Hand-over note: visit to a welding-equipment hire firm

The customer hires out cells for arc welding and for hard-facing worn machine parts. It needs a six-axis welding robot arm with a hollow wrist, on its own pedestal and carrying a hard-facing head. Hirers change monthly, program badly and hit things. With our other customers we plan 1,000 a year.

What they need:
- 25 kg at the tool face, head included, with load moments of 52, 52 and 32 N m about the three wrist axes.
- 1,831 mm reach from the base axis to the wrist centre, over tables 800 mm high.
- A swing of at least 300° at 180°/s or faster, forearm roll of 360° and tool tilt of 120° either way.
- The bead within 1 mm of the taught line.
- A torch lead of up to 40 mm led inside the arm to the end of the wrist.
- At most 380 kg complete, moved by crane, on an anchored foot no larger than 700 x 600 mm.
- IP54, among spatter, fume and metal powder.
- A runaway swing at full speed must not wreck the base.
- Their fitter must be able to change a wrist motor or the cable set on site without separating the arm's joints.

What it must fit: tools to ISO 9409-1-50-4-M6, the head's 44 mm hose package, and our separate 200 V cabinet. Average draw is to be about 1 kW.

Price: they expect to pay about €32,000 with the cabinet. That leaves roughly €15,000 works cost for arm and pedestal, without head and cabinet.

Our means: our own turning, milling, grinding, gear-cutting, sheet-metal, welding and paint shops. Outside we use iron and light-metal foundries (sand, gravity and pressure die), forges, extruders, plastic and rubber moulders, heat treaters, and the usual motor, gear, bearing and cable makers.

The designer's answer:

**1. Full stretch and a runaway swing set the loads**

The links give 75 + 840 + √(215² + 890²) = 1,831 mm. The 52 N m moment puts the 25 kg at 52/245 = 0.21 m beyond the wrist centre.

With the arm level, J2 holds 245 N x 1.97 m = 483 N m of payload. Wrist and forearm (10 and 15 kg) add about 370, and elbow and lower arm (38 and 32 kg) about 475. That makes 1,330 N m, on estimated masses. J3 holds about 485 N m in the same way.

A runaway swing at 210°/s with 235 kg m² carries ½ x 235 x 3.67² = 1.6 kJ.

**2. Keep weight off the shoulder**

The links stand in series, with the motors of J1 to J4 near their own joints. Driving the elbow by a rod from the shoulder would take an 8.5 kg motor off it, saving 8.5 x 9.81 x 0.84 = 70 N m. It would also put rod bearings in the spatter and stop the forearm folding back close to the base.

The lower arm is a cored box of A356-T6. In cast iron the same box would weigh about 2.7 times as much and add well over 100 N m at J2, which has none to spare. At 600 mm from the shoulder axis it is about 158 x 91 mm with walls of 11 to 14 mm. J2's full peak of 3,300 N m would give 16 MPa there in a square-cornered box, and somewhat more with the bevels, so stiffness sizes it. Base and turret do not load J2, so they are cheaper cast iron.

**3. Main axes: little play at 1.8 m**

A planetary gearhead with 3 minutes of play would move the wrist centre 1.6 mm, more than the bead allows. J1 to J3 therefore have bought two-stage cycloidal reducers, whose own main bearings carry the links.

- J1 has no weight to lift. Its 2,450 N m peak reaches full speed in about 0.35 s. The ratio is 89/27 x 36.75 = 121, so 210°/s needs 4,240 of the motor's 5,000 rpm. The reducer is hollow for the cables. It is ordered for 3,920 N m of tilting moment against an estimated 3,500.
- J2 needs 1,330 N m. The reducer gives 1,320 rated and the motor about 1,370.
- J3 needs 485 N m and has 500 rated.

**4. A wrist with its centre left free**

Concentric drive tubes would fill the space that the torch lead needs. Instead, two motors lie side by side in the forearm, and the wrist housing stands on one side of the lead. A pipe through the elbow and forearm and the tool flange both have 50 mm bores.

An ordinary bevel pair gives a ratio of perhaps 4, and J5 needs 60. A high-ratio hypoid set gives 20 in one step, and 17:51 spur gears do the rest. J4 has the same kind of drive. J6 adds a 24:40 bevel pair.

- J4 needs 52 N m and has 68 rated. Forearm and wrist, 25 kg, hang beside its axis; 65 mm would use up the rest, so their share has to be worked out. Its crossed-roller bearing stands 2,900 N m at rest, about three times its peak.
- J5 also carries 24/40 of J6's moment: 52 + 0.6 x 32 = 71 N m, against 80 rated.
- J6 needs 32 N m and has 47 rated.

A ground shim under each hypoid ring sets 0.02 mm of play, and a thicker one takes up wear.

**5. A stop that bends and is replaced**

A rigid stop would pass the blow to the castings. A tapered 42CrMo4 pin under the turret meets a block sunk 20 mm into the base. It yields at about 64 kN and should absorb the 1.6 kJ in 24° of bend; then it is renewed. If the drive pushes on at peak torque, it bends about 31°, and about 10 mm of tip still meets the block. Contact comes at ±171.7°, outside the working ±170°. J2 and J3 meet polyurethane buffers 2° past their limits.

**6. Cables that twist, and come out**

The trunk rises through the J1 tube and is free for 580 mm: 170/0.58 = 290° per metre. Across J4 it is free for 465 mm, which makes 430° per metre. Torsion-rated cable usually stands 180 to 360°, so J4 needs its maker's proof or a longer free length. A moulded liner covers the metal edges there. At J2 and J3 the harness hangs in loops.

With its set screw slack, the pipe draws out rearward to free the harness. The wrist motors come out through the window under the forearm cover, which eight M4 screws hold, with the wrist in place. The 44 mm hose package runs outside in hinged clamps.

**7. A pedestal for the table, a process for the price**

A 420 mm pedestal puts the shoulder at 845 mm, just above the tables. Four identical cast legs stand between two drilled plates. A welded frame would need a large machining set-up after welding.

Pressure dies cannot form the closed, cored arm, and 1,000 a year would carry their cost badly elsewhere. The large shapes are sand-cast, with 1.5° draft and 3 mm of stock on milled faces as the rule.

**Making**

- Cast iron: base and turret. Ductile iron: legs. Sand-cast, then milled.
- A356, sand-cast and milled: lower arm, elbow, J4 drive housing, forearm, wrist housing, tilt body and J6 cap, all treated to T6; hood and covers stay as cast.
- 16MnCr5: spur gears and drive shafts, turned, hobbed and case-hardened, with bores or seats ground last. The hob needs run-out beside the teeth.
- C45: J4 spindle, seal sleeve, J5 hub, hollow flange and cable tube, turned, with hardened and ground seal tracks. Ring shims are cut and ground.
- S235: floor plate, pedestal top, connector plate, clamp post, brackets, strap, washer and J4 retainer, cut from sheet or plate, and the post then bent. The J5 retainer is turned.
- 42CrMo4: stop pin turned; stop block and bearing keepers cut from plate.
- 6061-T6: lid, plugs and tool adapter turned; J4 motor plate milled; motor and head brackets from angle; conduit from drawn tube. The rear plate is cut from 5052.
- Others: PA6 liner moulded, NBR gasket die-cut, bearing spacer turned from free-cutting steel, and an FR4 board that shares out the encoder supply.
- Bought: six braked servo motors, three reducers, three hypoid sets, the bevel pair, bearings, seals, couplings, connectors, clamps, break-away holder and head.

**Assembly**

1. Bolt up the pedestal. Join turret, J1 reducer, base and J1 motor, and set them on it by an eye bolt in the turret. Take that out, close its thread with a set screw, and fit the base's four eye bolts.
2. Bolt the J2 and J3 reducers to the lower arm, and the arm to the turret. Add the J2 motor.
3. Build elbow, J4 drive and forearm on the bench. Bolt them to the J3 reducer and add its motor.
4. Fit the motor bracket, drive shafts and couplings, then the bench-built wrist, then its motors through the window.
5. Draw in the harness. Fit connector plate, pipe and covers, and fill with grease.
6. Line up the zero marks, then mount head and hoses.

**Check against the brief**

The changes asked for below are not in the model that follows. Those to J2, the torch mount, the tool adapter, the hoses beyond the elbow and the spreader frame hold up its release.

- Payload: missed at full stretch. J5 and J6 hold it and J4's sum is open, but there, by estimate and without the hoses' weight, J2 is about 10 N m short of its continuous rating and J3 has about 15 N m to spare; if weighed parts and hoses use that up, it needs a larger reducer too. Long holds there are to be tested. The hoses widen that gap, so J2 needs the next larger reducer and perhaps motor; their room, weight and price have to be worked out.
- Reach: met, 1,831 mm.
- Swing: the joint gives 340° at 210°/s. With the hose package on, which rises from the floor, the full swing is to be tested. Its lowest clamp circles J1 at about 0.28 m, so slack at the floor must be worked out first. Roll: joint travel is 400°.
- Tilt: about ±150° before the holder meets the wrist housing. The hoses beyond the elbow still need slack for the wrist's full travel, so with the head on roll and tilt are missed. How much longer they must be, and what takes up the slack, has to be worked out. So has whether the head's tail, 157 mm beside the tool axis, meets the forearm before 120°; if so, its bracket must change.
- Bead within 1 mm: to be tested. J5's play alone shows about 0.3 mm at the nozzle on reversal. J1's reducer, at the usual 1 minute, adds about 0.5 mm at full reach; all joints must be added up, and finer gears ordered if they pass 1 mm.
- Torch lead: missed with a tool on. It fits only through the bare flange, with a 50 mm bore, and its bend at full tilt is to be tested. The ISO adapter narrows it to 31.5 mm, and the break-away holder closes it. Arc welding needs a hollow break-away torch mount in place of both, open for the 40 mm lead and screwed to the flange's own eight M5 threads. Its maker, weight and price have to be worked out.
- Tool face: the adapter's four M6 on a 50 mm circle, 31.5 mm bore and dowel hole are to the standard; its 78 mm rim must be stepped to 63 mm, with the heads of its eight M5 screws sunk below the step.
- Hose package: three clamps take its 44 mm from the lower arm to the elbow.
- Cabinet: the power connector at the base is rated at 250 V and 40 A. J2 draws 18 A at its rated torque but 46 A at peak, so the contacts' heating is to be tested.
- Mass: 337 kg by estimate against 380 kg, to be weighed. One M12 eye bolt is good for 340 kg in a straight lift, too thin a margin for the complete unit. The turret's therefore lifts only turret and base, and then comes out. The unit hangs from four eye bolts in the robot's base. In M10 they would carry no more, 2 x 170 = 340 kg with two of four legs taut at 45°. In M12 they carry 2 x 240 = 480 kg, and the base's foot is 352 mm wide, which leaves 16 mm of iron outside their threads. A spreader frame must hold the slings clear of motor hood and arm; its size has to be worked out. As the centre of gravity lies above the seats, whether the unit hangs steadily is to be tried just off the floor.
- Foot: met, 600 x 500 mm against 700 x 600 mm.
- IP54, 1 kW average and the runaway stop: to be tested.
- Service on site: access is provided; the work is to be tried by a fitter.
- Cost: not costed; to be added up against the €15,000 before release. Sand castings, one leg pattern, cut plate and bought reducers serve it.
- Other weak spots: the J1 reducer's tilting rating is to be confirmed with its supplier. Near the ends of travel, cables may bend tighter than usual at their clamps, which is to be tested.

design.py (build123d, millimetres) builds the pieces and their assembly, and ends with product, the parts list, where each made piece names the folder of its shop programs. Part 1 of 5:

FILE: design.py
"""Six-axis hollow-wrist arm, 25 kg at 1,831 mm, on its pedestal, with a hard-facing head.

Each piece is drawn in the frame of its link: X forward, Y to the robot's left, Z up, with all axes at zero.
A casting is drawn as cast, with its stock, and then machined by a list of cuts.
"""
from collections import defaultdict
from functools import cache
from math import acos, asin, atan2, cos, degrees, hypot, pi, radians, sin, sqrt, tan
from typing import NamedTuple

from build123d import *


# ---- Axes
PEDESTAL_H = 420
SHOULDER_X, SHOULDER_Z = 75, 425
ARM_L, ELBOW_OFFSET, FOREARM_L, FLANGE_X = 840, 215, 890, 90
POSE = (-13, 17, 37, 80, 38, -35)
LIMITS = ((-170, 170), (-100, 160), (-220, 80), (-200, 200), (-180, 180), (-450, 450))
OVERRUN, BUFFER_D, BUFFER_H, BUFFER_SUNK = 2, 28, 25, 5  # J2 and J3 meet their buffers so many degrees past their limits
SPEEDS = (210, 210, 265, 420, 420, 720)

# ---- Shop sizes
STOCK, DRAFT, LEAD = 3, 1.5, 0.5
EDGE_BREAK = 0.3  # on the milled edges of the large castings; small cut pieces are tumbled
DOWEL_ZONE = 0.02  # the position tolerance of dowel holes that come in pairs
PITCH = {3: 0.5, 4: 0.7, 5: 0.8, 6: 1, 8: 1.25, 10: 1.5, 12: 1.75, 16: 2}
CLEARANCE = {3: 3.4, 4: 4.5, 5: 5.5, 6: 6.6, 8: 9, 10: 11, 12: 13.5, 16: 18}
HEAD = {3: 5.5, 4: 7, 5: 8.5, 6: 10, 8: 13, 10: 16, 12: 18, 16: 24}
COUNTERBORE = {3: 6.5, 4: 8, 5: 10, 6: 11, 8: 15, 10: 18, 12: 20, 16: 34}
HEX_KEY = {3: 2.5, 4: 3, 5: 4, 6: 5, 8: 6, 10: 8, 12: 10, 16: 14}


class Motor(NamedTuple):
    """An AC servo motor with brake and pulse coder: flange at z = 0, shaft toward +z, sockets toward +x."""
    name: str
    rating: str
    side: float
    corners: float
    pilot: float
    pcd: float
    bolt: int
    flange: float
    length: float
    shaft: float
    shaft_l: float
    torque: float
    grams: float

    @property
    def small(self):
        return self.side < 100


class Reducer(NamedTuple):
    """A two-stage cycloidal reducer: the carrier's mounting face at z = 0, its spur stage toward +z."""
    name: str
    rating: str
    rim: float
    barrel: float
    carrier: float
    height: float
    flange: tuple
    hollow: float
    cranks: float
    sun: float
    spurs: tuple
    ratio: float
    grams: float


class Spurs(NamedTuple):
    """The spur stage between a wrist motor and its hypoid pinion."""
    module: float
    pinion: int
    wheel: int

    def centres(self):
        return self.module * (self.pinion + self.wheel) / 2


class Hypoid(NamedTuple):
    """A high-ratio hypoid set: a threaded pinion that passes its ring's axis at an offset; hand is 1 for a right-hand thread."""
    ratio: int
    starts: int
    hand: int
    offset: float
    inner: float
    outer: float
    pitch_d: float
    toe: float
    length: float

    def base(self):
        """The radius of the circle whose involutes the ring's teeth follow; the pinion's thrust is the ring's torque over it."""
        middle = sqrt(((self.inner + self.outer) / 2) ** 2 - self.offset ** 2)
        return self.offset / (1 - 2 * middle / self.ratio / self.pitch_d)

    def root(self):
        """From the pinion's axis to the floor of the ring's teeth."""
        return self.pitch_d / 2 + DEDENDUM


# ---- Drives
LARGE = Motor("Large motor", "200 V 19 A 3 kW", 130, 160, 110, 145, 8, 12, 230, 24, 55, 14.3, 13500)
MEDIUM = Motor("Medium motor", "200 V 10.5 A 1.5 kW", 130, 160, 110, 145, 8, 12, 185, 19, 40, 7.2, 8500)
SMALL = Motor("Small motor", "200 V 0.5 kW", 60, 80, 50, 70, 4, 9, 125, 11, 25, 1.3, 1700)
LONG = Motor("Wrist motor", "200 V 0.6 kW", 60, 80, 50, 70, 4, 9, 155, 11, 25, 1.9, 2200)
# The reducers' rims and ratings are those of their frame sizes; their heights and bolt circles are estimates
RV1 = Reducer("J1 reducer", "RV-120C hollow, 1176 N m, tilting moment 3920 N m", 250, 199, 176, 72, (32, 57), 70.2, 62, 84, (73, 83), 36.75, 19500)
RV2 = Reducer("J2 reducer", "UA45, 1320 N m", 224, 182, 160, 70, (40, 60), 44, 46, 23, (71, 80), 120, 15000)
RV3 = Reducer("J3 reducer", "UA25, 500 N m", 165, 133, 114, 57, (33, 49), 34, 33, 18, (58, 65), 104, 6300)
SPURS, BACKLASH = (Spurs(0.8, 28, 72), Spurs(0.8, 17, 51), Spurs(0.8, 30, 38)), 0.04
J4_OFFSET, PINION_Z, BEVEL_TEETH, BEVEL_MODULE = 28, 23, (24, 40), 2
HYPOIDS = Hypoid(27, 2, 1, J4_OFFSET, 62, 78, 17.2, 57, 18), Hypoid(20, 2, -1, PINION_Z, 51, 63, 19.2, 46, 18), Hypoid(17, 3, 1, PINION_Z, 36, 47, 14.2, 28, 14)
ADDENDUM, DEDENDUM, FLANK = 1.2, 1.5, 25
# A shim under each hypoid ring is ground to suit, until the mesh has this play: 2 minutes of arc. 0.01 more shim takes 0.009 of it away.
RING_SHIM, MESH_PLAY = 1, 0.02
BEVEL_PLAY = 0.04  # at the pitch circle: 3.4 minutes of arc at J6
PINION_SHAFT, WHEEL_BORE, NEEDLE = 12, 10, (22, 28, 12)
NEEDLE_SEAT = NEEDLE[1] - 0.03  # R6, for a drawn cup in light metal
NEEDLE_TRACK = NEEDLE[0] - 0.01  # h6: the needles run on the pinion's shank
# A pinion's thrust, 1.6 kN at the wrist's 52 N m, gives its ZKLN1242 (16.9 kN) 1,000 million turns; the RB12016 of J4 stands 2,900 N m at rest, three times its peak.
# At J5's peak the mesh loads its RB8016 (C 30.1 kN, C0 42.1 kN) with 8.8 kN, and J4's peak across it makes that 12 kN: a static safety of 3.4.
BEARINGS = {"ZKLN1242": (12, 42, 25), "6804": (20, 32, 7), "30203": (17, 40, 13.25), "6814": (70, 90, 10), "RB12016": (120, 150, 16), "RB8016": (80, 120, 16), "RB6013": (60, 90, 13)}
_, THRUST_D, THRUST_W = BEARINGS["ZKLN1242"]
THRUST_RELIEF = 30  # under a thrust bearing, so that only its outer ring rests on the housing
SEALS = {"J1 tube seal": (60, 75, 8), "J4 front seal": (130, 150, 12), "J4 rear seal": (100, 115, 8), "Conduit seal": (55, 63, 5), "Drive shaft seal": (20, 28, 4),
         "J5 seal": (90, 105, 6), "J6 front seal": (75, 90, 8), "J6 rear seal": (55, 63, 5)}
SLIP, TIGHT = 0.04, 0.02  # a pilot's play and a press fit's interference, both on the shaft
NIP = 0.2  # a clamped bearing ring stands so far proud of its seat, so that the screws close on the ring
THRUST_NIP = 0.4  # the same for a ZKLN1242, which may be 0.25 under its width
LIP = 1.2  # a reducer's lip seal is so much smaller than the carrier on which it runs
SQUEEZED, GASKET_T, SHIM, SEAL_WASHER_T = 0.8, 1, 0.5, 1.5  # rubber is squeezed by a fifth; the bevel pinion's shim is chosen to set its backlash

# ---- Pedestal
FLOOR_L, FLOOR_W, FLOOR_T = 600, 500, 15
TABLE, TABLE_T = 356, 20
LEG_BACK, LEG_FRONT, LEG_WALL, LEG_END = 120, 176, 9, 16
LEG_FOOT, LEG_WAIST, LEG_HEAD = 48, 64, 117  # half widths

# ---- Base
FOOT, FOOT_T, FOOT_BOLTS = 352, 24, 290
BASE_H, BASE_DECK, J1_SEAT = 192, 142, 165
BOX_X, BOX_W, BOX_H = -226, 216, 165
BOX_FLOOR, BOX_BULKHEAD = 12, (-115, -104)  # shut the connector box all round
ENTRY_FRAME, ENTRY_WINDOW, ENTRY_Z = (120, 58, 17), (86, 36), 60  # a split cable entry on a 16B cut-out
# The J1 stop is a tough pin under the turret, which meets a block on the base from either side, bends, and is then renewed. At full reach and speed
# J1, with payload and rotor 235 kg m2, has 1.6 kJ. The pin yields at 3.8 kN m, 64 kN on its lever of 60, and takes that in 24 degrees of bend, or 10 of J1.
J1_STOP_R, STOP_PIN_D, STOP_TIP_D = 160, 30, 22
STOP_TIP, STOP_NOSE, STOP_ROOT, STOP_TOP = 195, 210, 270, 345
STOP_X, STOP_BLOCK, STOP_NOSE_W = -158, (25, 100, 20), 24  # the block's foot is sunk in the base, which takes the blow off its screws
TUBE_D, TUBE_BORE, TUBE_FOOT, TUBE_TOP, BUSH_BORE, BUSH_FLANGE, BUSH_SEAT = 60, 54, 139, 291, 48, 3, 295
PANEL_W, PANEL_H, PANEL_T, PANEL_Z, PANEL_WINDOW = 188, 148, 4, 79, (156, 114)
SOCKET_AT, BATTERY_AT, BOARD_AT, EARTH_AT = (-11, -35), (41, 23), (-41, 22), (69, -40)  # on the panel
SOCKETS = {"Power socket": (SOCKET_AT, 112), "Signal socket": (BOARD_AT, 52)}  # the cut-outs of bulkhead housings 24B and 6B, 35 wide
BOARD_W, BOARD_H, BOARD_R, BOARD_T, BOARD_HOLES, STANDOFF_L = 72, 60, 4, 1.6, (63, 51), 20

# ---- Turret
TURRET_Z, TURRET_PARTING, TURRET_DECK, TURRET_TOP = 222, 272, 298, 550
TURRET_R = 133
J1_MODULE, J1_TEETH, J1_GEAR_Z, J1_GEAR_WEB, J1_GEAR_FLANGE = 2, (27, 89), 256, 9.5, 6.5
CENTRE_BEARINGS, CENTRE_FLOAT = (227, 272), 0.2  # the centre gear stands on a 6814 in the reducer's carrier; a second one, in the turret, stands so far short of its shoulder
J1_CENTRES = J1_MODULE * sum(J1_TEETH) / 2
J1_MOTOR_ANGLE, J1_MOTOR_Z = 135, 310
J2_SEAT, J2_MOTOR_Y = 62, 36  # sizes to the robot's right (-Y) are given as positive
J2_STOP_R, J2_BUFFER_SEAT, J2_LUG_W, J2_LUG_FACE = 130, 93, 30, 103
HOOD_LIP, STRAP_T = 191, 4
HOOD_SEAM = ((-42, 466), (42, 341), (68, 336), (69, 305))  # Y, Z
HOOD_ROWS = ((-30, 0, 0), (100, 3, 0), (150, 4.5, 6), (180, 7, 20), (197, 12, 34), (207, 20, 44))  # Y, taper, fall of the roof

# ---- Lower arm: Z, back, front, inner side, outer side
ARM_PARTING, ARM_WALL = 150, 11
ARM_HUB_R, ARM_HEAD_R = 116, 84
ARM_ROWS = ((0, -120, 116, 134, 228), (60, -143, 101, 136, 231), (120, -161, 62, 137, 231), (200, -174, 25, 137, 230),
            (300, -178, 3, 135, 228), (400, -175, -5, 131, 225), (500, -165, -2, 127, 221), (600, -147, 11, 124, 215),
            (700, -121, 35, 121, 206), (770, -101, 62, 118, 198), (840, -84, 84, 116, 188))
ARM_BOSSES, ARM_BOSS_FACE = (((-111, 18), (-130, 78)), ((-106, 692), (-90, 752))), 206
ARM_CLAMPS = ((-164, 48), (-148, 722))
ARM_HOLE, ARM_HOLE_Z, ARM_HOLE_SEAT = 44, 862, 179
HOSE_D, HOSE_BACK, HOSE_FOOT, HOSE_RISE, SHEET = 44, (50, 66), 4, 34, 6  # the lower hose clamp swings 12 clear of the connector box
RIDGE_HOSE_X, RIDGE_HOSE_SKEW = 182, 15  # the elbow's hose clamp points along the ridge, a little toward the lower arm's side

# ---- Elbow housing
J3_SEAT, J3_MOTOR_Y, J3_WEB, REAR_PLATE_T = 57, 32, 10, 5
NECK_RIGHT, NECK_LEFT, NECK_FRONT, SHELF_Z, RIDGE_Z = 58, 40, 254, 104.5, 329
DRUM_R, DRUM_REAR, DRUM_KNEE, DRUM_FRONT, NOSE_R = 109, 122, 190, 268, 81
BUFFER_AT, BUFFER_SEAT, J3_LUG, J3_LUG_FACE = (100, 30), 65, (94, 126), 74
NOSE_LUG = (266, 58, 134)  # takes a screw for the user's cables
CHEEK = ((50, 126, 248, 66), (97, 128, 196, 167))  # blends the drum into the neck: side, rear, front, bottom
J4_SLANT, J4_PINION_X, SNOUT_D = 55, 178, 50
J4_SNOUT, J4_THRUST, J4_FACE, J4_PLATE, J4_MOTOR = 80, 108, 116, 157, 165  # along the slanted drive
J4_MOTOR_OFFSET = J4_OFFSET - SPURS[0].centres()
J4_COVER_BACK, J4_COVER_FRONT = -54, 74
J4_BEARING, SPINDLE_END, SPINDLE_FLOOR, RING4_FACE, LID_X, LID_T, LID_BOSS, LID_SEAL = 213, 218, 280, 194, 148, 7, 6, 156
J4_BORE, LINER_WALL, LINER_PLAY, LINER_DRAFT, LINER_BELL = 94, 1.5, 0.2, 1, 7  # the wrist's cables wind in a lined gap of 16 to 18 round the conduit pipe
LINER_WINDOW, LINER_SHUT_OFF = 59, 3  # the pipe's way through the liner narrows at the angle at which the mould's halves shut there

# ---- Forearm: X, tube side, its flat, shoulder (Y, Z), start of the top, half height, the cover's flat, roundness
FOREARM_REAR, FOREARM_WALL_X, FOREARM_FRONT, FOREARM_SIDE = 288, 650, 668, 124
SEAM_Y, SEAM_ANGLE, PASSAGE = 38, 7, 60
PIPE_D, PIPE_SEAT, PIPE_SEAL, REAR_WALL, BULKHEAD, MOUTH_WALL = 55, 55.3, 581.5, 22, (576, 590), (30.5, 37.5)  # shut the motors off from the passage
FOREARM_ROWS = ((283, 70, 19, 51, 52, 18, 71, 22, 0.46), (330, 67, 22, 43, 56, 6, 74, 25, 0.36), (400, 63, 25, 32, 61, -10, 77, 31, 0.24),
                (515, 57, 23, 27, 56, -20, 76, 42, 0.24), (600, 53, 21, 24, 51, -28, 73, 49, 0.24), (673, 50, 20, 21, 46, -36, 69, 53, 0.24))
FOREARM_MOUTH = ((583, 72), (633, 1, 20), (652, -13, 20), (700, -13), (700, 72))
MOUTH_BAND, BAND_SHARE = ((556, 72), (614, -10, 20), (640, -32, 20), (700, -32), (700, 72)), 0.975  # a sunk band runs along the mouth
COVER_RAMP = ((270, -42), (314, -47.5, 12), (330, -72, 30), (338, -96, 30), (362, -130), (270, -130))
WRIST_MOTOR_X, WRIST_MOTOR_Z, MOTOR_PAD, FOREARM_CLAMP = 545, 31, 35, (505, 44)

# ---- Wrist housing: X, half height, inner side, outer side
WRIST_R, WRIST_PARTING, WRIST_FACE, WRIST_FLANGE = 80, 85, 54, 688
WRIST_SEAM, WRIST_SEAM_ANGLE = 105, 8
WRIST_ROWS = ((662, 69, 28, 124), (690, 68, 32, 124), (725, 65, 48, 124), (770, 63, 56, 124), (810, 66, 56, 124), (850, 75, 52, 123), (890, 79, 51, 121))
PINION_Y, THRUST_X, NEEDLE_X = 98, 694, 793
WRIST_MOTOR_Y = PINION_Y - sqrt(SPURS[1].centres() ** 2 - (WRIST_MOTOR_Z - PINION_Z) ** 2)
KEEPER_SPAN, KEEPER_ANGLE, KEEPER_T, KEEPER_WAIST = 54, 57, 5, (40, 30)
J5_BEARING, HUB_END, GEAR_FLOOR, CROSS_BEARINGS = 61, 73, 81, (50, 84)
J5_SHOULDER, CROSS_END = J5_BEARING + BEARINGS["RB8016"][2], CROSS_BEARINGS[1]
SHOULDER_BORE, J5_RETAINER_D = 112, 142  # the J5 bearing's shoulder, 4 thick and 4 wide, sees 20 MPa at peak
TILT_FLATS, TILT_REAR, TILT_FRONT, TILT_FACE, CAP_T = 104, 1, 65, 52, 13
J6_BEARING, FLANGE_D, FLANGE_BORE = 52, 75, 50  # the passage through forearm and wrist takes a conduit of up to 48
TILT_FLOOR, SEAL_WALL = 9, 35  # the floor of the bevel room, and the wall between its seal and the pinion

# ---- Head, from the flange
ADAPTER_T, HOLDER_END = 16, 135
HEAD_KNEE, HEAD_LEAN, NOZZLE_LEAN = (236, 52), -22, -43


# ======== Sketch helpers

def polar(r, angle):
    return r * cos(radians(angle)), r * sin(radians(angle))


def circle_of(pcd, count, start=0):
    return [polar(pcd / 2, start + 360 * k / count) for k in range(count)]


def grid(width, height, u=0, v=0):
    return [(u + a * width / 2, v + b * height / 2) for a, b in ((1, -1), (1, 1), (-1, 1), (-1, -1))]


def belt(circles, less=0):
    """The face inside a belt laid anticlockwise round circles (u, v, r); a negative radius is a hollow corner."""
    circles = [(Vector(u, v), r - less) for u, v, r in circles]
    legs, edges = [], []
    for (a, ra), (b, rb) in zip(circles, circles[1:] + circles[:1]):
        turn = atan2((b - a).Y, (b - a).X) - acos((ra - rb) / (b - a).length)
        out = Vector(cos(turn), sin(turn))
        legs.append((a + out * ra, b + out * rb))
    for (a, b), (c, _) in zip(legs, legs[1:] + legs[:1]):
        edges.append(Edge.make_line(a, b))
        if (c - b).length > 1e-6:
            edges.append(Edge.make_tangent_arc(b, b - a, c))
    return Face(Wire(edges))


def rounded(corners, radius=0):
    """A polygon of corners (u, v) or (u, v, radius)."""
    corners = [(Vector(*c[:2]), c[2] if len(c) > 2 else radius) for c in corners]
    if sum(a.cross(b).Z for (a, _), (b, _) in zip(corners, corners[1:] + corners[:1])) < 0:
        corners.reverse()
    circles = []
    for (a, _), (b, r), (c, _) in zip(corners[-1:] + corners, corners, corners[1:] + corners[:1]):
        back, on = (a - b).normalized(), (c - b).normalized()
        sine = on.cross(back).Z
        centre = b + (back + on) * (r / abs(sine)) if r else b
        circles.append((centre.X, centre.Y, r if sine > 0 else -r))
    return belt(circles)


def oblong(u0, u1, v0, v1, radius=0):
    return rounded([(u0, v0), (u1, v0), (u1, v1), (u0, v1)], radius)


def disc(d, u=0, v=0):
    return Face(Wire.make_circle(d / 2, Plane((u, v, 0))))


def octagon(flats, radius=0):
    return rounded(circle_of(flats / cos(pi / 8), 8, 22.5), radius)


def top(z, x=0, y=0):
    return Plane((x, y, z), (1, 0, 0), (0, 0, 1))


def under(z, x=0, y=0):
    return Plane((x, y, z), (1, 0, 0), (0, 0, -1))


def right(out, x=0, z=0):
    return Plane((x, -out, z), (1, 0, 0), (0, -1, 0))


def left(y, x=0, z=0):
    return Plane((x, y, z), (1, 0, 0), (0, 1, 0))


def front(x, y=0, z=0):
    return Plane((x, y, z), (0, 1, 0), (1, 0, 0))


def rear(x, y=0, z=0):
    return Plane((x, y, z), (0, 1, 0), (-1, 0, 0))


def beside(plane, u=0, v=0, w=0):
    return Plane(plane.from_local_coords((u, v, w)), plane.x_dir, plane.z_dir)


def flipped(plane):
    return Plane(plane.origin, plane.x_dir, -plane.z_dir)


def pad(plane, sketch, height, draft=0, mode=Mode.ADD):
    """Extrudes a sketch from a plane; a negative height goes behind the plane."""
    prism = extrude(sketch if sketch.normal_at().Z > 0 else -sketch, abs(height), taper=draft, mode=Mode.PRIVATE).solid()
    prism = plane * (prism if height > 0 else prism.mirror(Plane.XY))
    return prism if mode == Mode.PRIVATE else add(prism, mode=mode)


def half_section(points):
    """Corners (diameter, z) or (diameter, z, chamfer) of a turned section, as (radius, z) with the chamfers cut."""
    corners = [(Vector(p[0] / 2, p[1]), p[2] if len(p) > 2 else 0) for p in points]
    out = []
    for (a, _), (b, size), (c, _) in zip(corners[-1:] + corners, corners, corners[1:] + corners[:1]):
        out += [b + (a - b).normalized() * size, b + (c - b).normalized() * size] if size else [b]
    return [(p.X, p.Y) for p in out]


def turned(points, plane=Plane.XY, mode=Mode.ADD):
    """Revolves a turned section about the plane's normal."""
    section = Face(Wire.make_polygon([plane.from_local_coords((r, 0, z)) for r, z in half_section(points)]))
    return revolve(section, Axis(plane.origin, plane.z_dir), mode=mode)


def tube(bore, outside, z0, z1, edge=0):
    inner = edge if bore else 0
    return [(bore, z0, inner), (outside, z0, edge), (outside, z1, edge), (bore, z1, inner)]


def blended(points, roundness):
    """The edges of an open polygon whose corners are blended over a share of their sides."""
    points, edges = [Vector(p) for p in points], []
    last = points[0]
    for a, b, c in zip(points, points[1:], points[2:]):
        start, end = b + (a - b) * roundness, b + (c - b) * roundness
        edges += [Edge.make_line(last, start), Edge.make_bezier(start, b, end)]
        last = end
    return [*edges, Edge.make_line(last, points[-1])]


def faired(rows, count):
    """Rows at even steps, on curves that pass through the given rows and never overshoot them."""
    steps = [hypot(b[0] - a[0], max(abs(v - u) for u, v in zip(a[1:], b[1:]))) for a, b in zip(rows, rows[1:])]
    rates = [[(v - u) / h for u, v in zip(a, b)] for a, b, h in zip(rows, rows[1:], steps)]
    slopes = [rates[0], *([2 * p * q / (p + q) if p * q > 0 else 0 for p, q in zip(a, b)] for a, b in zip(rates, rates[1:])), rates[-1]]
    out = []
    for i in range(count):
        s, k = i * sum(steps) / (count - 1), 0
        while k < len(steps) - 1 and s > steps[k]:
            s, k = s - steps[k], k + 1
        t, h = s / steps[k], steps[k]
        out.append([(1 + 2 * t) * (1 - t) ** 2 * a + t * (1 - t) ** 2 * h * p + t * t * (3 - 2 * t) * b + t * t * (t - 1) * h * q
                    for a, b, p, q in zip(rows[k], rows[k + 1], slopes[k], slopes[k + 1])])
    return out


# ======== Machined features

class Bore(NamedTuple):
    """A round seat with a flat floor, sunk from its mouth; a fit is H7"""
    mouth: Plane
    d: float
    depth: float
    lead: float = 0
    fit: bool = False

    def tool(self):
        mouth = [(self.d, -self.lead), (self.d + 2 * self.lead, 0)] if self.lead else [(self.d, 0)]
        return turned([(0, -self.depth), (self.d, -self.depth), *mouth, (0, 0)], self.mouth, Mode.PRIVATE)


class Drilling(NamedTuple):
    """A drilled hole; with a thread of that size over a length, or reamed."""
    mouth: Plane
    d: float
    depth: float
    thread: int = 0
    length: float = 0
    reamed: bool = False

    def tool(self):
        mouth = [(self.d, -self.length), (self.thread, -self.length), (self.thread, 0)] if self.thread else [(self.d, 0)]
        return turned([(0, -self.depth - self.d / 2 * tan(radians(20))), (self.d, -self.depth), *mouth, (0, 0)], self.mouth, Mode.PRIVATE)


class Pocket(NamedTuple):
    """All that stands on a floor inside an outline, up to a height; an open one is a faced surface."""
    floor: Plane
    outline: Face
    height: float
    open: bool = False

    def tool(self):
        return pad(self.floor, self.outline, self.height, mode=Mode.PRIVATE)


class Spigot(NamedTuple):
    """A round pilot that is left standing on a faced shoulder."""
    floor: Plane
    d: float
    around: float
    height: float

    def tool(self):
        return turned(tube(self.d, self.around, 0, self.height + 1), self.floor, Mode.PRIVATE)


class Groove(NamedTuple):
    """A ring groove, by its mean diameter."""
    mouth: Plane
    d: float
    width: float
    depth: float

    def tool(self):
        return turned(tube(self.d - self.width, self.d + self.width, -self.depth, 0), self.mouth, Mode.PRIVATE)


class ORing(NamedTuple):
    """An O-ring between two faces; as a cut, it is its own groove in one of them."""
    mouth: Plane
    bore: float
    cord: float

    def section(self):
        return {1.5: 2, 2: 2.5}[self.cord], SQUEEZED * self.cord

    def floor(self):
        return self.mouth.offset(-self.section()[1])

    def recess(self):
        """Round a hole, a shallow step holds the ring in place of a groove."""
        width, depth = self.section()
        return Bore(self.mouth, self.bore + 2 * width, depth)

    def groove(self):
        return Groove(self.mouth, self.bore + self.cord, *self.section())

    def tool(self):
        return self.groove().tool()


class Port(NamedTuple):
    """A drilling that an M8 plug closes, with the plug's top sunk below the cast surface."""
    plug: Plane
    depth: float
    sunk: float = 0
    thread: float = 11

    def drilling(self):
        return Drilling(self.plug.offset(self.sunk), 6.8, self.depth + self.sunk, 8, self.thread + self.sunk)


def facing(floor, outline, height=2 * STOCK):
    return Pocket(floor, outline, height, True)


def seat(mouth, d, depth):
    return Bore(mouth, d, depth, LEAD, True)


def bearing_seat(mouth, d, depth):
    return seat(mouth, d - TIGHT / 2, depth)


def tapped(mouth, size, length):
    return Drilling(mouth, round(size - PITCH[size] + 0.01, 1), length + 2 * PITCH[size], size, length)


def zero_mark(face):
    """One of the two dots that stand in line when an axis is at zero"""
    return Drilling(face.offset(1), 2.5, 2)


def fixture_holes(planes, depth):
    """Drilled in a jig first, for the screws that hold an iron casting or a steel plate on the mill."""
    return [Drilling(plane, CLEARANCE[6], depth) for plane in planes]


def machine(cuts):
    """Takes the milled features away one by one, and then all the holes."""
    for cut in cuts:
        if not isinstance(cut, Drilling):
            add(cut.tool(), mode=Mode.SUBTRACT, clean=False)
    if holes := [cut.tool() for cut in cuts if isinstance(cut, Drilling)]:
        add(holes, mode=Mode.SUBTRACT, clean=False)


def cored(pattern, core):
    with BuildPart() as casting:
        add(pattern)
        add(core, mode=Mode.SUBTRACT)
    return casting.part


class Screws(NamedTuple):
    """A pattern of like screws: their heads bear on a plane, and their threads begin a grip below it."""
    size: int
    length: int
    heads: Plane
    spots: list
    grip: float

    def planes(self, down=0):
        return [beside(self.heads, u, v, -down) for u, v in self.spots]

    def holes(self, start=0, end=None, back=False):
        """Clearance holes, drilled from the heads' side or back from the far side."""
        end = end or self.grip
        mouths = map(flipped, self.planes(end)) if back else self.planes(start)
        return [Drilling(p, CLEARANCE[self.size], end - start + 0.5) for p in mouths]

    def counterbores(self, depth, d=None):
        return [Bore(p, d or COUNTERBORE[self.size], depth) for p in self.planes(-depth)]

    def threads(self, through=0):
        return [tapped(p, self.size, (through or self.length - self.grip) + 2 * PITCH[self.size]) for p in self.planes(self.grip)]


# ======== Mounting planes and screw patterns

J1_MOTOR_AT = polar(J1_CENTRES, J1_MOTOR_ANGLE)
J1_MOTOR = Plane((*J1_MOTOR_AT, J1_MOTOR_Z), (*polar(1, J1_MOTOR_ANGLE), 0), (0, 0, -1))
J2_MOTOR = Plane((SHOULDER_X, -J2_MOTOR_Y, SHOULDER_Z), (0, 0, -1), (0, -1, 0))
J3_MOTOR = right(J3_MOTOR_Y)
J1_REDUCER, J2_REDUCER, J3_REDUCER = top(J1_SEAT), right(J2_SEAT, SHOULDER_X, SHOULDER_Z), right(J3_SEAT)
ARM_J2_FACE, ARM_J3_FACE = J2_SEAT + RV2.flange[1], J3_SEAT + RV3.flange[1]
J4_AXIS = front(0, 0, ELBOW_OFFSET)
J4_DRIVE = Plane((J4_PINION_X, 0, ELBOW_OFFSET), (0, *polar(-1, J4_SLANT)), (0, *polar(1, J4_SLANT - 90)))
J4_MOTOR_FACE = under(J4_MOTOR, J4_MOTOR_OFFSET)
WRIST_MOTORS = [front(WRIST_MOTOR_X, -WRIST_MOTOR_Y, side * WRIST_MOTOR_Z) for side in (1, -1)]
SEAM = Plane((FOREARM_REAR, -SEAM_Y, 0), (*polar(1, -SEAM_ANGLE), 0), (*polar(1, -90 - SEAM_ANGLE), 0))
OVAL = Plane((FOREARM_L, -WRIST_SEAM, 0), (*polar(1, WRIST_SEAM_ANGLE), 0), (*polar(1, WRIST_SEAM_ANGLE - 90), 0))
PANEL_SEAT = rear(BOX_X, 0, PANEL_Z)
PANEL = PANEL_SEAT.offset(SQUEEZED * GASKET_T)
BOARD = beside(PANEL, *BOARD_AT, PANEL_T - STANDOFF_L - BOARD_T)
ENTRY_SEAT, TURRET_POST = rear(BOX_BULKHEAD[0], 0, ENTRY_Z), top(TURRET_DECK, -100, -2)
POST_W, POST_H, POST_FOOT, POST_LEAN, POST_CLAMP = 44, 232, 54, 35, 207
LEG_TOP, LEG_BOTTOM = -TABLE_T, FLOOR_T - PEDESTAL_H
LEG_TURNS = (0, 90, 180, 270)


def motor_screws(motor, face):
    return Screws(motor.bolt, 25 if motor.bolt == 8 else 16, flipped(face).offset(motor.flange), circle_of(motor.pcd, 4, 45), motor.flange)


def case_screws(unit, plane):
    size, length, pcd, count, start = {RV1: (10, 40, 230, 12, 0), RV2: (10, 40, 200, 16, 0), RV3: (6, 30, 146, 16, 0)}[unit]
    return Screws(size, length, flipped(plane.offset(unit.flange[0])), circle_of(pcd, count, start), unit.flange[1] - unit.flange[0])


def carrier_screws(unit, plane):
    size, length, pcd, grip, spread = {RV1: (12, 40, 142, J1_SEAT - BASE_DECK, (-22, 0, 22)), RV2: (12, 30, 136, 13, (-30, 0, 30)),
                                       RV3: (10, 25, 88, J3_WEB + SEAL_WASHER_T, (-26, 0, 26))}[unit]
    return Screws(size, length, flipped(plane).offset(grip), [polar(pcd / 2, a + b) for a in (60, 180, 300) for b in spread], grip)


class Clamp(NamedTuple):
    """A twin cable clamp standing on z = 0, its bores along y."""
    name: str
    bores: tuple
    apart: float
    height: float
    screw: int

    def screws(self, plane, reach):
        grip = self.height - self.screw - 1
        return Screws(self.screw, grip + reach, plane.offset(grip), [(0, 0)], grip)


TRUNK_CLAMP, ARM_CLAMP, WRIST_CLAMP = Clamp("Trunk clamp", (15, 13), 32, 26, 6), Clamp("Arm clamp", (11.5, 10), 26, 21, 6), Clamp("Wrist clamp", (6.5, 8), 18, 14, 4)
POST_FACE = Plane((-POST_LEAN, -SHEET, POST_CLAMP), (0, 0, 1), (0, -1, 0))
ARM_CLAMP_SEATS = [right(ARM_BOSS_FACE + SHEET, x, z) for x, z in ARM_CLAMPS]
ELBOW_CLAMP_SEAT = Plane((NECK_FRONT, -20, 103), (0, 0, -1), (1, 0, 0))
LID_CLAMP_SEAT = rear(LID_X - LID_T, 0, -74)
FOREARM_CLAMP_SEAT = Plane((*FOREARM_CLAMP, 0), (0, 0, 1), (0, -1, 0))
ARM_HOSE_SEATS = [beside(p, -back) for p, back in zip(ARM_CLAMP_SEATS, HOSE_BACK)]
RIDGE_HOSE_SEAT = Plane((RIDGE_HOSE_X, 0, RIDGE_Z), (*polar(1, -90 - RIDGE_HOSE_SKEW), 0), (0, 0, 1))


def hose_screws(plane):
    return Screws(6, 16 if plane is RIDGE_HOSE_SEAT else 10, plane.offset(HOSE_FOOT), [(-9, 0), (9, 0)], HOSE_FOOT)


# A buffer stands in a fitted seat, which takes the blow off its screw.
STOP_ANGLES = [[side * (180 - degrees(asin((STOP_NOSE_W + STOP_TIP_D) / 2 / J1_STOP_R))) for side in (-1, 1)], *([low - OVERRUN, high + OVERRUN] for low, high in LIMITS[1:3])]
J2_LUG_ANGLE, J2_LUG_REACH = 90 + sum(LIMITS[1]) / 2, degrees(asin((BUFFER_D + J2_LUG_W) / 2 / J2_STOP_R))
J3_BUFFER = right(BUFFER_SEAT, *BUFFER_AT)
J2_BUFFERS = [beside(right(J2_BUFFER_SEAT, SHOULDER_X, SHOULDER_Z), *polar(J2_STOP_R, J2_LUG_ANGLE - stop + side * J2_LUG_REACH)) for side, stop in zip((1, -1), STOP_ANGLES[1])]
BUFFER_SCREW = Screws(10, 30, top(14), [(0, 0)], 14)
STOP_PIN_SCREW = Screws(8, 20, top(STOP_TOP + 7), [(0, 0)], 7)
STOP_BLOCK_SCREWS = Screws(10, 30, top(BASE_H - 11, STOP_X), [(0, -34), (0, 34)], STOP_BLOCK[2] - 11)


def buffer_cuts(floor, depth=BUFFER_SUNK):
    return [seat(floor.offset(depth), BUFFER_D, depth), *on(floor, BUFFER_SCREW).threads()]


LEG_FOOT_SCREWS = Screws(12, 30, top(LEG_BOTTOM + LEG_END, 156), [(0, -17), (0, 17)], LEG_END)
LEG_HEAD_SCREWS = Screws(12, 35, under(LEG_TOP - LEG_END, 156), [(0, y) for y in (-72, -24, 24, 72)], LEG_END)
FOOT_SCREWS = Screws(16, 45, top(FOOT_T + 1), grid(FOOT_BOLTS, FOOT_BOLTS), FOOT_T + 1)
PANEL_SCREWS = Screws(5, 12, top(PANEL_T), [(u, v) for u in (-87, 87) for v in (-64, 0, 64)] + [(0, -66), (0, 66)], PANEL_T + SQUEEZED * GASKET_T)
SOCKET_SCREWS = {piece: Screws(4, 8, top(PANEL_T + 4, *spot), grid(length + 18, 32), 4) for piece, (spot, length) in SOCKETS.items()}
BATTERY_SCREWS = Screws(4, 8, top(PANEL_T + 4, *BATTERY_AT), grid(71, 48), 4)
BOARD_SCREWS = Screws(3, 8, under(PANEL_T - STANDOFF_L - BOARD_T, *BOARD_AT), grid(*BOARD_HOLES), BOARD_T)
EARTH_SCREW = Screws(6, 12, under(-1.6, *EARTH_AT), [(0, 0)], 1.6)
ENTRY_SCREWS = Screws(5, 20, top(10), grid(103, 32), 10)
POST_SCREWS = Screws(6, 16, top(SHEET, 0, 10 - POST_FOOT), [(-13, 0), (13, 0)], SHEET)
CENTRE_GEAR_SCREWS = Screws(5, 16, top(J1_GEAR_Z + J1_GEAR_WEB), circle_of(89, 6), J1_GEAR_WEB)
HOOD_SCREWS = Screws(5, 12, front(HOOD_LIP + 4), [(16, 397), (47, 352)], 4)
STRAP_SCREWS = Screws(5, 10, top(TURRET_TOP + STRAP_T, 54), [(0, -50), (0, 10)], STRAP_T)
VALVE_SCREWS = Screws(5, 12, top(TURRET_TOP + 3, 10, -80), [(-14, 0), (14, 0)], 3)
EYE_BOLT = top(TURRET_TOP, 84, -62)
ARM_BRACKET_SCREWS = [Screws(6, 16, right(ARM_BOSS_FACE + SHEET), spots, SHEET) for spots in ARM_BOSSES]
SPINDLE_SCREWS = Screws(6, 25, rear(FOREARM_REAR - 11), [polar(53.5, a) for a in range(-120, 121, 30)], 11)
RING4_SCREWS = Screws(5, 40, rear(RING4_FACE - 4), circle_of(110, 12, 15), SPINDLE_END - RING4_FACE + 4)
LINER_SCREWS = Screws(4, 8, rear(SPINDLE_FLOOR - LINER_WALL), [polar(39, a) for a in (-150, -30)], LINER_WALL)
PIPE_LOCK = right(PIPE_D / 2 + 10, FOREARM_REAR + 13)  # a set screw under the cover
J4_RETAINER_SCREWS = Screws(4, 16, rear(J4_BEARING - SHEET), circle_of(160, 16), SHEET + NIP)
LID_SCREWS = Screws(4, 16, rear(LID_X - LID_T), circle_of(186, 6, 15), LID_T)
REAR_PLATE_SCREWS = Screws(4, 12, rear(DRUM_REAR - REAR_PLATE_T), circle_of(207, 6), REAR_PLATE_T)
TOOL_SOCKET_AT, TOOL_SOCKET_L = (72, -20), 15  # on the rear plate
TOOL_SOCKET_SCREWS = Screws(3, 8, top(REAR_PLATE_T + 3, *TOOL_SOCKET_AT), grid(20, 20), 3)
J4_HOUSING_SCREWS = Screws(5, 55, top(J4_MOTOR - 5.5), grid(78, 62, 15), J4_MOTOR - 5.5 - J4_FACE)
J4_COVER_SCREWS = Screws(4, 12, top(J4_MOTOR + 5), [(J4_COVER_BACK - 6, 0), (J4_COVER_FRONT + 6, -20)], 5)
J4_DOWELS, BRACKET_DOWELS = [(2, -32), (61, 19)], [(WRIST_MOTOR_X + 26, side * 40) for side in (1, -1)]
MOTOR_BRACKET_SCREWS = Screws(5, 20, right(MOTOR_PAD + 10), grid(14, 100, WRIST_MOTOR_X + 26), 10)
COVER_SCREWS = Screws(4, 12, SEAM.offset(4), [(u, side * v) for u, v in ((13, 64), (122, 70), (236, 69), (348, 64)) for side in (1, -1)], 4)
WRIST_INNER_SCREWS = Screws(6, 30, rear(FOREARM_WALL_X, -PINION_Y), [(-2, -51), (2, 51)], FOREARM_FRONT - FOREARM_WALL_X)
WRIST_OUTER_SCREWS = Screws(8, 35, front(WRIST_FLANGE, -27), [(0, -48), (0, 48)], WRIST_FLANGE - FOREARM_FRONT)
WRIST_DOWELS = [(-52, -50), (-52, 50)]
KEEPER_SEATS = [Plane((THRUST_X, -PINION_Y, side * PINION_Z), (0, *polar(1, KEEPER_ANGLE)), (-1, 0, 0)) for side in (1, -1)]
J4_KEEPER_SEAT = Plane((J4_OFFSET, 0, J4_THRUST + THRUST_W), (0, 1, 0), (0, 0, 1))
KEEPER_SCREWS = Screws(5, 16, top(KEEPER_T), circle_of(KEEPER_SPAN, 2), KEEPER_T + THRUST_NIP)
J5_RETAINER_SCREWS = Screws(4, 16, left(-WRIST_FACE - 4), circle_of(131, 12, 15), J5_BEARING + NIP - WRIST_FACE - 4)
OVAL_SCREWS = Screws(4, 10, top(3), [(-84, 0), *(polar(71, a) for a in (-120, -48, 48, 120))], 3)
RING5_SCREWS = Screws(5, 40, right(CROSS_END - 5), [polar(34, a) for a in range(60, 301, 48)], CROSS_END - 5 - TILT_FACE)
CAP_SCREWS = Screws(4, 16, front(TILT_FRONT + 8), circle_of(101, 8, 22.5), 8 + NIP)
ADAPTER_SCREWS = Screws(5, 20, front(10), circle_of(63, 8, 22.5), 10)
HOLDER_SCREWS = Screws(6, 20, front(ADAPTER_T + 10), circle_of(50, 4, 45), 10)  # ISO 9409-1-50-4-M6
FLANGE_DOWEL, HOLDER_DOWEL = (-31.5, 0), (25, 0)
BRACKET_SCREWS = Screws(6, 25, front(HOLDER_END + 12, 0, -12), [(-7.5, 0), (7.5, 0)], 12)  # between the holder's counterbores
HEAD_SCREWS = Screws(8, 25, top(12), [(180, 8), (203, 8)], 12)

# ======== Static seals and grease ports

J1_RING, J2_RING, J3_RING = ORing(J1_REDUCER, 80, 2), ORing(J2_REDUCER, 54, 2), ORing(J3_REDUCER, 44, 2)
LID_RING, SNOUT_RING = ORing(front(LID_X), 175, 2), ORing(beside(J4_DRIVE, J4_OFFSET, 0, J4_FACE), SNOUT_D, 2)
OVAL_RING, HUB_RING, CAP_RING = ORing(under(0), 132, 1.5), ORing(right(TILT_FACE), 76, 1.5), ORing(rear(TILT_FRONT - NIP), 91, 1.5)
J5_RING = ORing(left(-J5_BEARING, FOREARM_L), BEARINGS["RB8016"][1], 1.5)
# The cable entry seals and grips the trunk, whose bundles are potted there; grommets close the ways into the drum and the J4 motor's cover.
ENTRY_BORES = [(-side * TRUNK_CLAMP.apart / 2, 0, bore) for side, bore in zip((-1, 1), TRUNK_CLAMP.bores)]
DRUM_GROMMET, DRUM_BORES = top(112, 134), [(0, -9, 7.4), (0, 8, 9), (0, 17.5, 4.4)]
GROMMET_BODY, GROMMET_RIB_H, GROMMET_RIB_W = (13, 43, 4.5), 1.2, 2  # the drum grommet's two ribs take up the scatter of the cast cable way
COVER_GROMMET, COVER_BORES = front(71.5, 9, J4_MOTOR + 11), [(5, 0, 6.4), (-5, 0, 5)]
# Each gear room has an inlet and an outlet.
J1_PORTS = Port(top(TURRET_DECK, 45, 45), 28), Port(left(126, 30, 241), 42)
J2_PORTS = Port(front(196, -44, SHOULDER_Z), 78), Port(front(108, -140, -19.5), 26, 6)
J3_PORTS = Port(top(100, 22, -40), 54), Port(rear(-78.5, -119.5, ARM_L + 14), 19, 2.5)
J4_PORTS = [Port(rear(LID_X - LID_T, y, z), LID_T + LID_BOSS + 1) for y, z in circle_of(146, 2, 45)]
WRIST_PORTS = Port(left(-54, 745), 14), Port(left(52, 32), 16, 2, 13)


def on(plane, screws):
    """The same pattern, seen from the frame in which the plane lies."""
    return screws._replace(heads=Plane(plane.location * screws.heads.location))


# ======== Pedestal

@cache
def floor_plate_blank():
    with BuildPart() as plate:
        with BuildSketch():
            RectangleRounded(FLOOR_L, FLOOR_W, 8)
            with GridLocations(FLOOR_L - 70, FLOOR_W - 70, 2, 2):
                Circle(9, mode=Mode.SUBTRACT)  # for M16 anchors
        extrude(amount=FLOOR_T)
    return plate.part


def make_floor_plate():
    with BuildPart() as plate:
        add(floor_plate_blank())
        chamfer(plate.faces().sort_by(Axis.Z)[-1].edges(), LEAD)
        machine(plate_holes(FLOOR_T) + floor_plate_cuts())
    return plate.part


def leg_spots(screws):
    return [(Rot(Z=turn) * p.location).position for turn in LEG_TURNS for p in screws.planes()]


def plate_holes(thickness):  # one under each leg
    return fixture_holes([top(thickness, x, y) for x, y in circle_of(2 * LEG_BACK + 24, 4)], thickness + 2)


def floor_plate_cuts():
    return [tapped(top(FLOOR_T, p.X, p.Y), 12, FLOOR_T + 4) for p in leg_spots(LEG_FOOT_SCREWS)]


@cache
def pedestal_top_blank():
    with BuildPart() as plate:
        with BuildSketch():
            RectangleRounded(TABLE, TABLE, 10)
        extrude(amount=TABLE_T)
    return plate.part


def make_pedestal_top():
    with BuildPart() as plate:
        add(pedestal_top_blank())
        chamfer(plate.faces().filter_by(Plane.XY).edges(), LEAD)
        machine(plate_holes(TABLE_T) + pedestal_top_cuts())
    return plate.part


def pedestal_top_cuts():
    return [*(tapped(top(TABLE_T, p.X, p.Y), 12, TABLE_T + 4) for p in leg_spots(LEG_HEAD_SCREWS)),
            *(tapped(top(TABLE_T, x, y), 16, TABLE_T + 5) for x, y in FOOT_SCREWS.spots)]


def leg_outline(less, bottom, head):
    flank = [Vector(LEG_FOOT - less, bottom), Vector(LEG_WAIST - less, -190), Vector(LEG_HEAD - 2 * less, head)]
    other = [Vector(-p.X, p.Y) for p in flank[::-1]]
    return Face(Wire([Edge.make_three_point_arc(*flank), Edge.make_line(flank[2], other[0]), Edge.make_three_point_arc(*other), Edge.make_line(other[2], flank[0])]))


@cache
def pedestal_leg_casting():
    head = LEG_TOP - LEG_END - 2
    with BuildPart() as leg:
        pad(front(LEG_BACK), leg_outline(0, LEG_BOTTOM - STOCK, LEG_TOP + STOCK), LEG_FRONT - LEG_BACK, DRAFT)
        hollow = pad(front(LEG_FRONT), leg_outline(LEG_WALL, LEG_BOTTOM + LEG_END + 2, head), LEG_BACK + LEG_WALL - LEG_FRONT, 2, Mode.PRIVATE)
        add(hollow.fillet(4, hollow.edges().filter_by_position(Axis.X, 0, LEG_FRONT - 1)), mode=Mode.SUBTRACT)
        for y, length in ((-48, 90), (0, 220), (48, 90)):  # ribs
            loft([front(LEG_BACK + LEG_WALL - 2) * oblong(y - 5, y + 5, head - length, head + 4, 2), front(LEG_FRONT - 4) * oblong(y - 3.5, y + 3.5, head - 14, head + 4, 2)])
            fillet(leg.edges(Select.NEW), 2.5)
    return leg.part


LEG_HOLES = fixture_holes([front(LEG_BACK + LEG_WALL, y, z) for y, z in ((-24, -100), (24, -100), (0, -330))], LEG_WALL + 1)


def pedestal_leg_cuts():
    end = oblong(LEG_BACK - 2, LEG_FRONT + 2, -LEG_HEAD - 2, LEG_HEAD + 2)
    foot, head = LEG_BOTTOM + LEG_END, LEG_TOP - LEG_END
    return [*(Pocket(front(143), oblong(y - 17, y + 17, foot, foot + 16, 5.5), 34) for _, y in LEG_FOOT_SCREWS.spots),
            *(Pocket(front(143), oblong(y - 17, y + 17, head - 16, head, 5.5), 34) for _, y in LEG_HEAD_SCREWS.spots),
            facing(top(LEG_TOP), end), *LEG_HEAD_SCREWS.holes(back=True),
            facing(under(LEG_BOTTOM), oblong(LEG_BACK - 2, LEG_FRONT + 2, -LEG_FOOT - 4, LEG_FOOT + 4)), *LEG_FOOT_SCREWS.holes(back=True)]


def make_pedestal_leg():
    with BuildPart() as leg:
        add(pedestal_leg_casting())
        machine(LEG_HOLES + pedestal_leg_cuts())
    return leg.part

# ======== Base

@cache
def base_pattern():
    with BuildPart() as box:
        pad(top(-STOCK), oblong(BOX_X - 6, -50, -BOX_W / 2, BOX_W / 2, 16), BOX_H + STOCK, DRAFT)
        fillet(box.edges().group_by(Axis.Z)[-1], 8)
        pad(top(BOX_H), oblong(STOP_X - 28, -70, -80, 80, 20), BASE_H + STOCK - BOX_H, DRAFT)  # the stop block's boss
        fillet(box.edges(Select.LAST).group_by(Axis.Z)[0], 4)
    with BuildPart() as base:
        pad(top(-STOCK), rounded(grid(FOOT, FOOT), 26), FOOT_T + STOCK, DRAFT)
        fillet(base.edges().group_by(Axis.Z)[-1], 4)
        turned([(0, 10), (330, 10), (278, 168), (275, BASE_H + STOCK), (0, BASE_H + STOCK)])
        fillet(base.edges(Select.NEW), 4)
        add(box.part)
        pad(top(60), disc(116, 97), BASE_H - 66, DRAFT)  # front lug
        fillet(base.edges().filter_by_position(Axis.Z, BASE_H - 7, BASE_H - 5).sort_by(Axis.X)[-1], 5)
        turned([(0, J1_SEAT + 6), (246, J1_SEAT + 6, 3), (249, BASE_H + STOCK), (0, BASE_H + STOCK)], mode=Mode.SUBTRACT)
    return base.part


@cache
def base_room():  # the round room under the reducer, and the connector box with its two windows
    back, fore = BOX_BULKHEAD
    with BuildPart() as room:
        turned([(0, -STOCK), (308, -STOCK), (258, BASE_DECK - 2), (0, BASE_DECK - 2)])
        pad(top(-STOCK), oblong(fore, 170, -170, 170), BASE_DECK + STOCK, DRAFT, Mode.INTERSECT)
        fillet(room.edges().filter_by(lambda e: e.center().Z > 0), 8)
        box = pad(top(BOX_FLOOR), oblong(BOX_X + 10, back - 2, 14 - BOX_W / 2, BOX_W / 2 - 14, 14), BASE_DECK - 2 - BOX_FLOOR, DRAFT, Mode.PRIVATE)
        add(box.fillet(5, box.edges().group_by(Axis.Z)[0] + box.edges().group_by(Axis.Z)[-1]))
        for plane, (width, height) in ((PANEL_SEAT, PANEL_WINDOW), (ENTRY_SEAT, ENTRY_WINDOW)):
            pad(plane.offset(10), rounded(grid(width - 2 * STOCK, height - 2 * STOCK), 9), -30)
    return room.part


@cache
def base_casting():
    return cored(base_pattern(), base_room())


def post_cuts(plane):
    return [Pocket(plane, oblong(-POST_W / 2 - 5, POST_W / 2 + 5, -POST_FOOT - 5, 2, 11), 16), *on(plane, POST_SCREWS).threads()]


DECK_PLUGS = [Port(top(J1_SEAT + 3, x, y), 14) for x, y in circle_of(212, 4, 45)]
DECK_HOLES = fixture_holes([port.plug.offset(3) for port in DECK_PLUGS], 33)
SLING_SEATS = [top(FOOT_T - 2, x, y) for x, y in grid(212, 308)]  # for four M12 eye bolts, by which the complete unit hangs
FOOT_HOLES = fixture_holes([p.offset(2) for p in SLING_SEATS], 29)
DRAIN = Pocket(under(4, 0, 160), rounded(grid(24, 54), 11), 4)  # lets out what falls through the cable tube


def base_cuts():
    carrier, (thick, long, deep) = carrier_screws(RV1, J1_REDUCER), STOP_BLOCK
    return [facing(under(0), oblong(BOX_X - 8, FOOT / 2 + 2, -FOOT / 2 - 2, FOOT / 2 + 2)),
            Bore(under(BASE_DECK - 3), 168, 3), DRAIN, *FOOT_SCREWS.holes(back=True),
            facing(top(BASE_H), belt([(0, 0, 140), (STOP_X - 8, 60, 24), (STOP_X - 8, -60, 24)])), Bore(top(BASE_H), 254, BASE_H - J1_SEAT - 3, LEAD), seat(top(J1_SEAT + 3), RV1.carrier, 3),
            *(Bore(top(BASE_H, x, y), 10, deep) for x, y in grid(thick - 5, long - 5, STOP_X)), Pocket(top(BASE_H - deep, STOP_X), rounded(grid(thick + 1, long + 0.4), 6.5), deep),
            *STOP_BLOCK_SCREWS.threads(), zero_mark(top(BASE_H, 0, TURRET_R)),
            J1_RING.recess(), seat(J1_RING.floor(), TUBE_D, J1_SEAT - BASE_DECK), *carrier.holes(back=True), *(port.drilling() for port in DECK_PLUGS),
            *(Bore(p, COUNTERBORE[16], 5) for p in FOOT_SCREWS.planes(-2)),
            facing(PANEL_SEAT, rounded(grid(BOX_W, BOX_H + 12)), 8), Pocket(PANEL_SEAT.offset(-18), rounded(grid(*PANEL_WINDOW), 11), 18), *on(PANEL, PANEL_SCREWS).threads(),
            Pocket(ENTRY_SEAT, rounded(grid(ENTRY_FRAME[0] + 6, ENTRY_FRAME[1] + 6), 11), 6), Pocket(ENTRY_SEAT.offset(-15), rounded(grid(*ENTRY_WINDOW), 11), 15), *on(ENTRY_SEAT, ENTRY_SCREWS).threads(14),
            *(Bore(p.offset(5), 32, 5) for p in SLING_SEATS), *(tapped(p, 12, FOOT_T) for p in SLING_SEATS)]


def make_base():
    with BuildPart() as base:
        add(base_casting())
        machine(DECK_HOLES + FOOT_HOLES + base_cuts())
    return base.part


def make_connector_plate():
    with BuildPart() as plate:
        with BuildSketch():
            RectangleRounded(PANEL_W, PANEL_H, 6)
            for spot, length in SOCKETS.values():
                with Locations(spot):
                    RectangleRounded(length, 35, 2, mode=Mode.SUBTRACT)
            with Locations(BATTERY_AT):
                RectangleRounded(61, 61, 4, mode=Mode.SUBTRACT)
        extrude(amount=PANEL_T)
        machine(connector_plate_cuts())
    return plate.part


def make_panel_gasket():
    with BuildPart() as gasket:
        with BuildSketch():
            RectangleRounded(PANEL_W, PANEL_H, 6)
            RectangleRounded(*PANEL_WINDOW, 11, mode=Mode.SUBTRACT)
            with Locations(*PANEL_SCREWS.spots):
                Circle(CLEARANCE[5] / 2, mode=Mode.SUBTRACT)
        extrude(amount=GASKET_T)
    return gasket.part


def connector_plate_cuts():
    return [*PANEL_SCREWS.holes(), *(cut for screws in (*SOCKET_SCREWS.values(), BATTERY_SCREWS) for cut in screws.threads(PANEL_T)), tapped(top(PANEL_T, *EARTH_AT), 6, PANEL_T + 2),
            *(Drilling(top(PANEL_T, u, v), 4.2, PANEL_T + 2, reamed=True) for u, v in grid(*BOARD_HOLES, *BOARD_AT))]


def make_pulse_coder_board():
    with BuildPart() as board:
        with BuildSketch():
            RectangleRounded(BOARD_W, BOARD_H, BOARD_R)
            with Locations(*grid(*BOARD_HOLES)):
                Circle(1.6, mode=Mode.SUBTRACT)
        extrude(amount=BOARD_T)
    return board.part


def post_upright(root, lift=0):
    """The corners of the post's upright, which leans back from the J1 axis."""
    edge = [(0, root), (0, 60 + lift), (-POST_LEAN, POST_CLAMP - 30 + lift), (-POST_LEAN, POST_H + lift)]
    return [(x + side * POST_W / 2, z, 10 * (z != root)) for side in (1, -1) for x, z in edge[::side]]


def make_clamp_post():
    with BuildPart() as post:
        pad(front(-POST_W / 2), rounded([(-POST_FOOT, 0), (0, 0, 2 * SHEET), (0, 30), (-SHEET, 30), (-SHEET, SHEET, SHEET), (-POST_FOOT, SHEET)]), POST_W)
        pad(right(0), rounded(post_upright(30)), SHEET)
        machine(clamp_post_cuts())
    return post.part


def clamp_post_cuts():
    return [*POST_SCREWS.holes(), tapped(POST_FACE, TRUNK_CLAMP.screw, SHEET + 2)]


CABLE_TUBE = [(TUBE_BORE, TUBE_FOOT, 1), (TUBE_D + 4, TUBE_FOOT, LEAD), (TUBE_D + 4, BASE_DECK), (TUBE_D + 4 * TIGHT, BASE_DECK), (TUBE_D + 4 * TIGHT, J1_SEAT),
              (TUBE_D, J1_SEAT + 2), (TUBE_D, TUBE_TOP, 1), (TUBE_BORE, TUBE_TOP, 1)]


def make_cable_tube():
    with BuildPart() as pipe:
        turned(CABLE_TUBE)
    return pipe.part


@cache
def stop_block_blank():
    thick, long, deep = STOP_BLOCK
    half = [(long / 2 - 1, BASE_H - deep, 0), (long / 2, BASE_H - deep + 1, 0), (long / 2, BASE_H, 0), (STOP_NOSE_W / 2, BASE_H, 2.5), (STOP_NOSE_W / 2, STOP_NOSE, 2)]
    with BuildPart() as block:
        pad(front(STOP_X - thick / 2), rounded([(side * y, z, r) for side in (1, -1) for y, z, r in half[::side]]), thick)
    return block.part


def stop_block_cuts():
    return [*STOP_BLOCK_SCREWS.counterbores(STOP_BLOCK[2] - STOP_BLOCK_SCREWS.grip), *STOP_BLOCK_SCREWS.holes()]


def make_stop_block():
    with BuildPart() as block:
        add(stop_block_blank())
        machine(stop_block_cuts())
    return block.part


STOP_PIN = [(0, STOP_TIP), (STOP_TIP_D, STOP_TIP, 1), (STOP_TIP_D, STOP_NOSE + 2), (STOP_PIN_D - SLIP, STOP_ROOT), (STOP_PIN_D - SLIP, STOP_TOP, 1), (0, STOP_TOP)]


def make_stop_pin():  # its taper spreads the bend
    with BuildPart() as pin:
        turned(STOP_PIN)
        machine(STOP_PIN_SCREW.threads())
    return pin.part


# ======== Spur gears

def cut_teeth(module, teeth, z0, z1):
    """Cuts the gaps between 20 degree involute teeth; the first tooth lies on +x."""
    pitch, root, tip = module * teeth / 2, module * (teeth / 2 - 1.25), module * (teeth / 2 + 1.2)
    base = pitch * cos(radians(20))

    def involute(r):
        pressure = acos(min(base / r, 1))
        return degrees(tan(pressure) - pressure)
    half = 90 / teeth + degrees(BACKLASH * module / 2 / pitch) - involute(pitch)
    start = max(base, root)
    radii = [start + (tip - start) * k / 4 for k in range(5)]
    one, other = ([Vector(*polar(r, 180 / teeth + side * (half + involute(r)))) for r in radii] for side in (1, -1))
    feet = [one[0], one[0] * (root / start), other[0] * (root / start), other[0]] if start > root else [one[0], other[0]]
    gap = Face(Wire([Edge.make_spline(one), Edge.make_line(one[-1], other[-1]), Edge.make_spline(other), *(Edge.make_line(a, b) for a, b in zip(feet, feet[1:]))]))
    cutter = pad(top(z0), gap, z1 - z0, mode=Mode.PRIVATE)
    with PolarLocations(0, teeth):
        add(cutter, mode=Mode.SUBTRACT)


KEYS = {24: (8, 7, 32), 19: (6, 6, 25), 11: (4, 4, 12), 10: (3, 3, 14)}  # DIN 6885 A, by the shaft


def keyway_top(shaft):
    return shaft / 2 + 0.4 * KEYS[shaft][1] + 0.2


def cut_keyway(shaft, z0, z1):
    pad(top(z0), oblong(0, keyway_top(shaft), -KEYS[shaft][0] / 2, KEYS[shaft][0] / 2), z1 - z0, mode=Mode.SUBTRACT)


def key_seat(shaft, z):
    """Where a key lies, on the +x side of a shaft."""
    return Plane((shaft / 2 - 0.6 * KEYS[shaft][1], 0, z), (0, 0, 1), (1, 0, 0))


def key_outline(shaft):
    width, _, length = KEYS[shaft]
    return belt([((width - length) / 2, 0, width / 2), ((length - width) / 2, 0, width / 2)])


def cut_key_seat(shaft, z):
    pad(key_seat(shaft, z), key_outline(shaft), shaft, mode=Mode.SUBTRACT)


def tip_d(module, teeth):
    return module * (teeth + 2)


CENTRE_GEAR = [*tube(76, tip_d(J1_MODULE, J1_TEETH[1]), J1_GEAR_Z, J1_GEAR_Z + 14, LEAD)[:3], (150, J1_GEAR_Z + 14), (141, J1_GEAR_Z + J1_GEAR_WEB), (76, J1_GEAR_Z + J1_GEAR_WEB, LEAD)]
J1_PINION = [(LARGE.shaft, 4, LEAD), (40, 4, LEAD), (40, 39), (tip_d(J1_MODULE, J1_TEETH[0]), 39), (tip_d(J1_MODULE, J1_TEETH[0]), LARGE.shaft_l + 0.5, LEAD), (LARGE.shaft, LARGE.shaft_l + 0.5, LEAD)]
PINION_TIPS, WHEEL_TIPS = [tip_d(s.module, s.pinion) for s in SPURS], [tip_d(s.module, s.wheel) for s in SPURS]
J4_PINION = [(SMALL.shaft, 4, LEAD), (20, 4, LEAD), (20, 12), (PINION_TIPS[0], 12), (PINION_TIPS[0], SMALL.shaft_l + 0.5, 0.3), (SMALL.shaft, SMALL.shaft_l + 0.5, 0.3)]
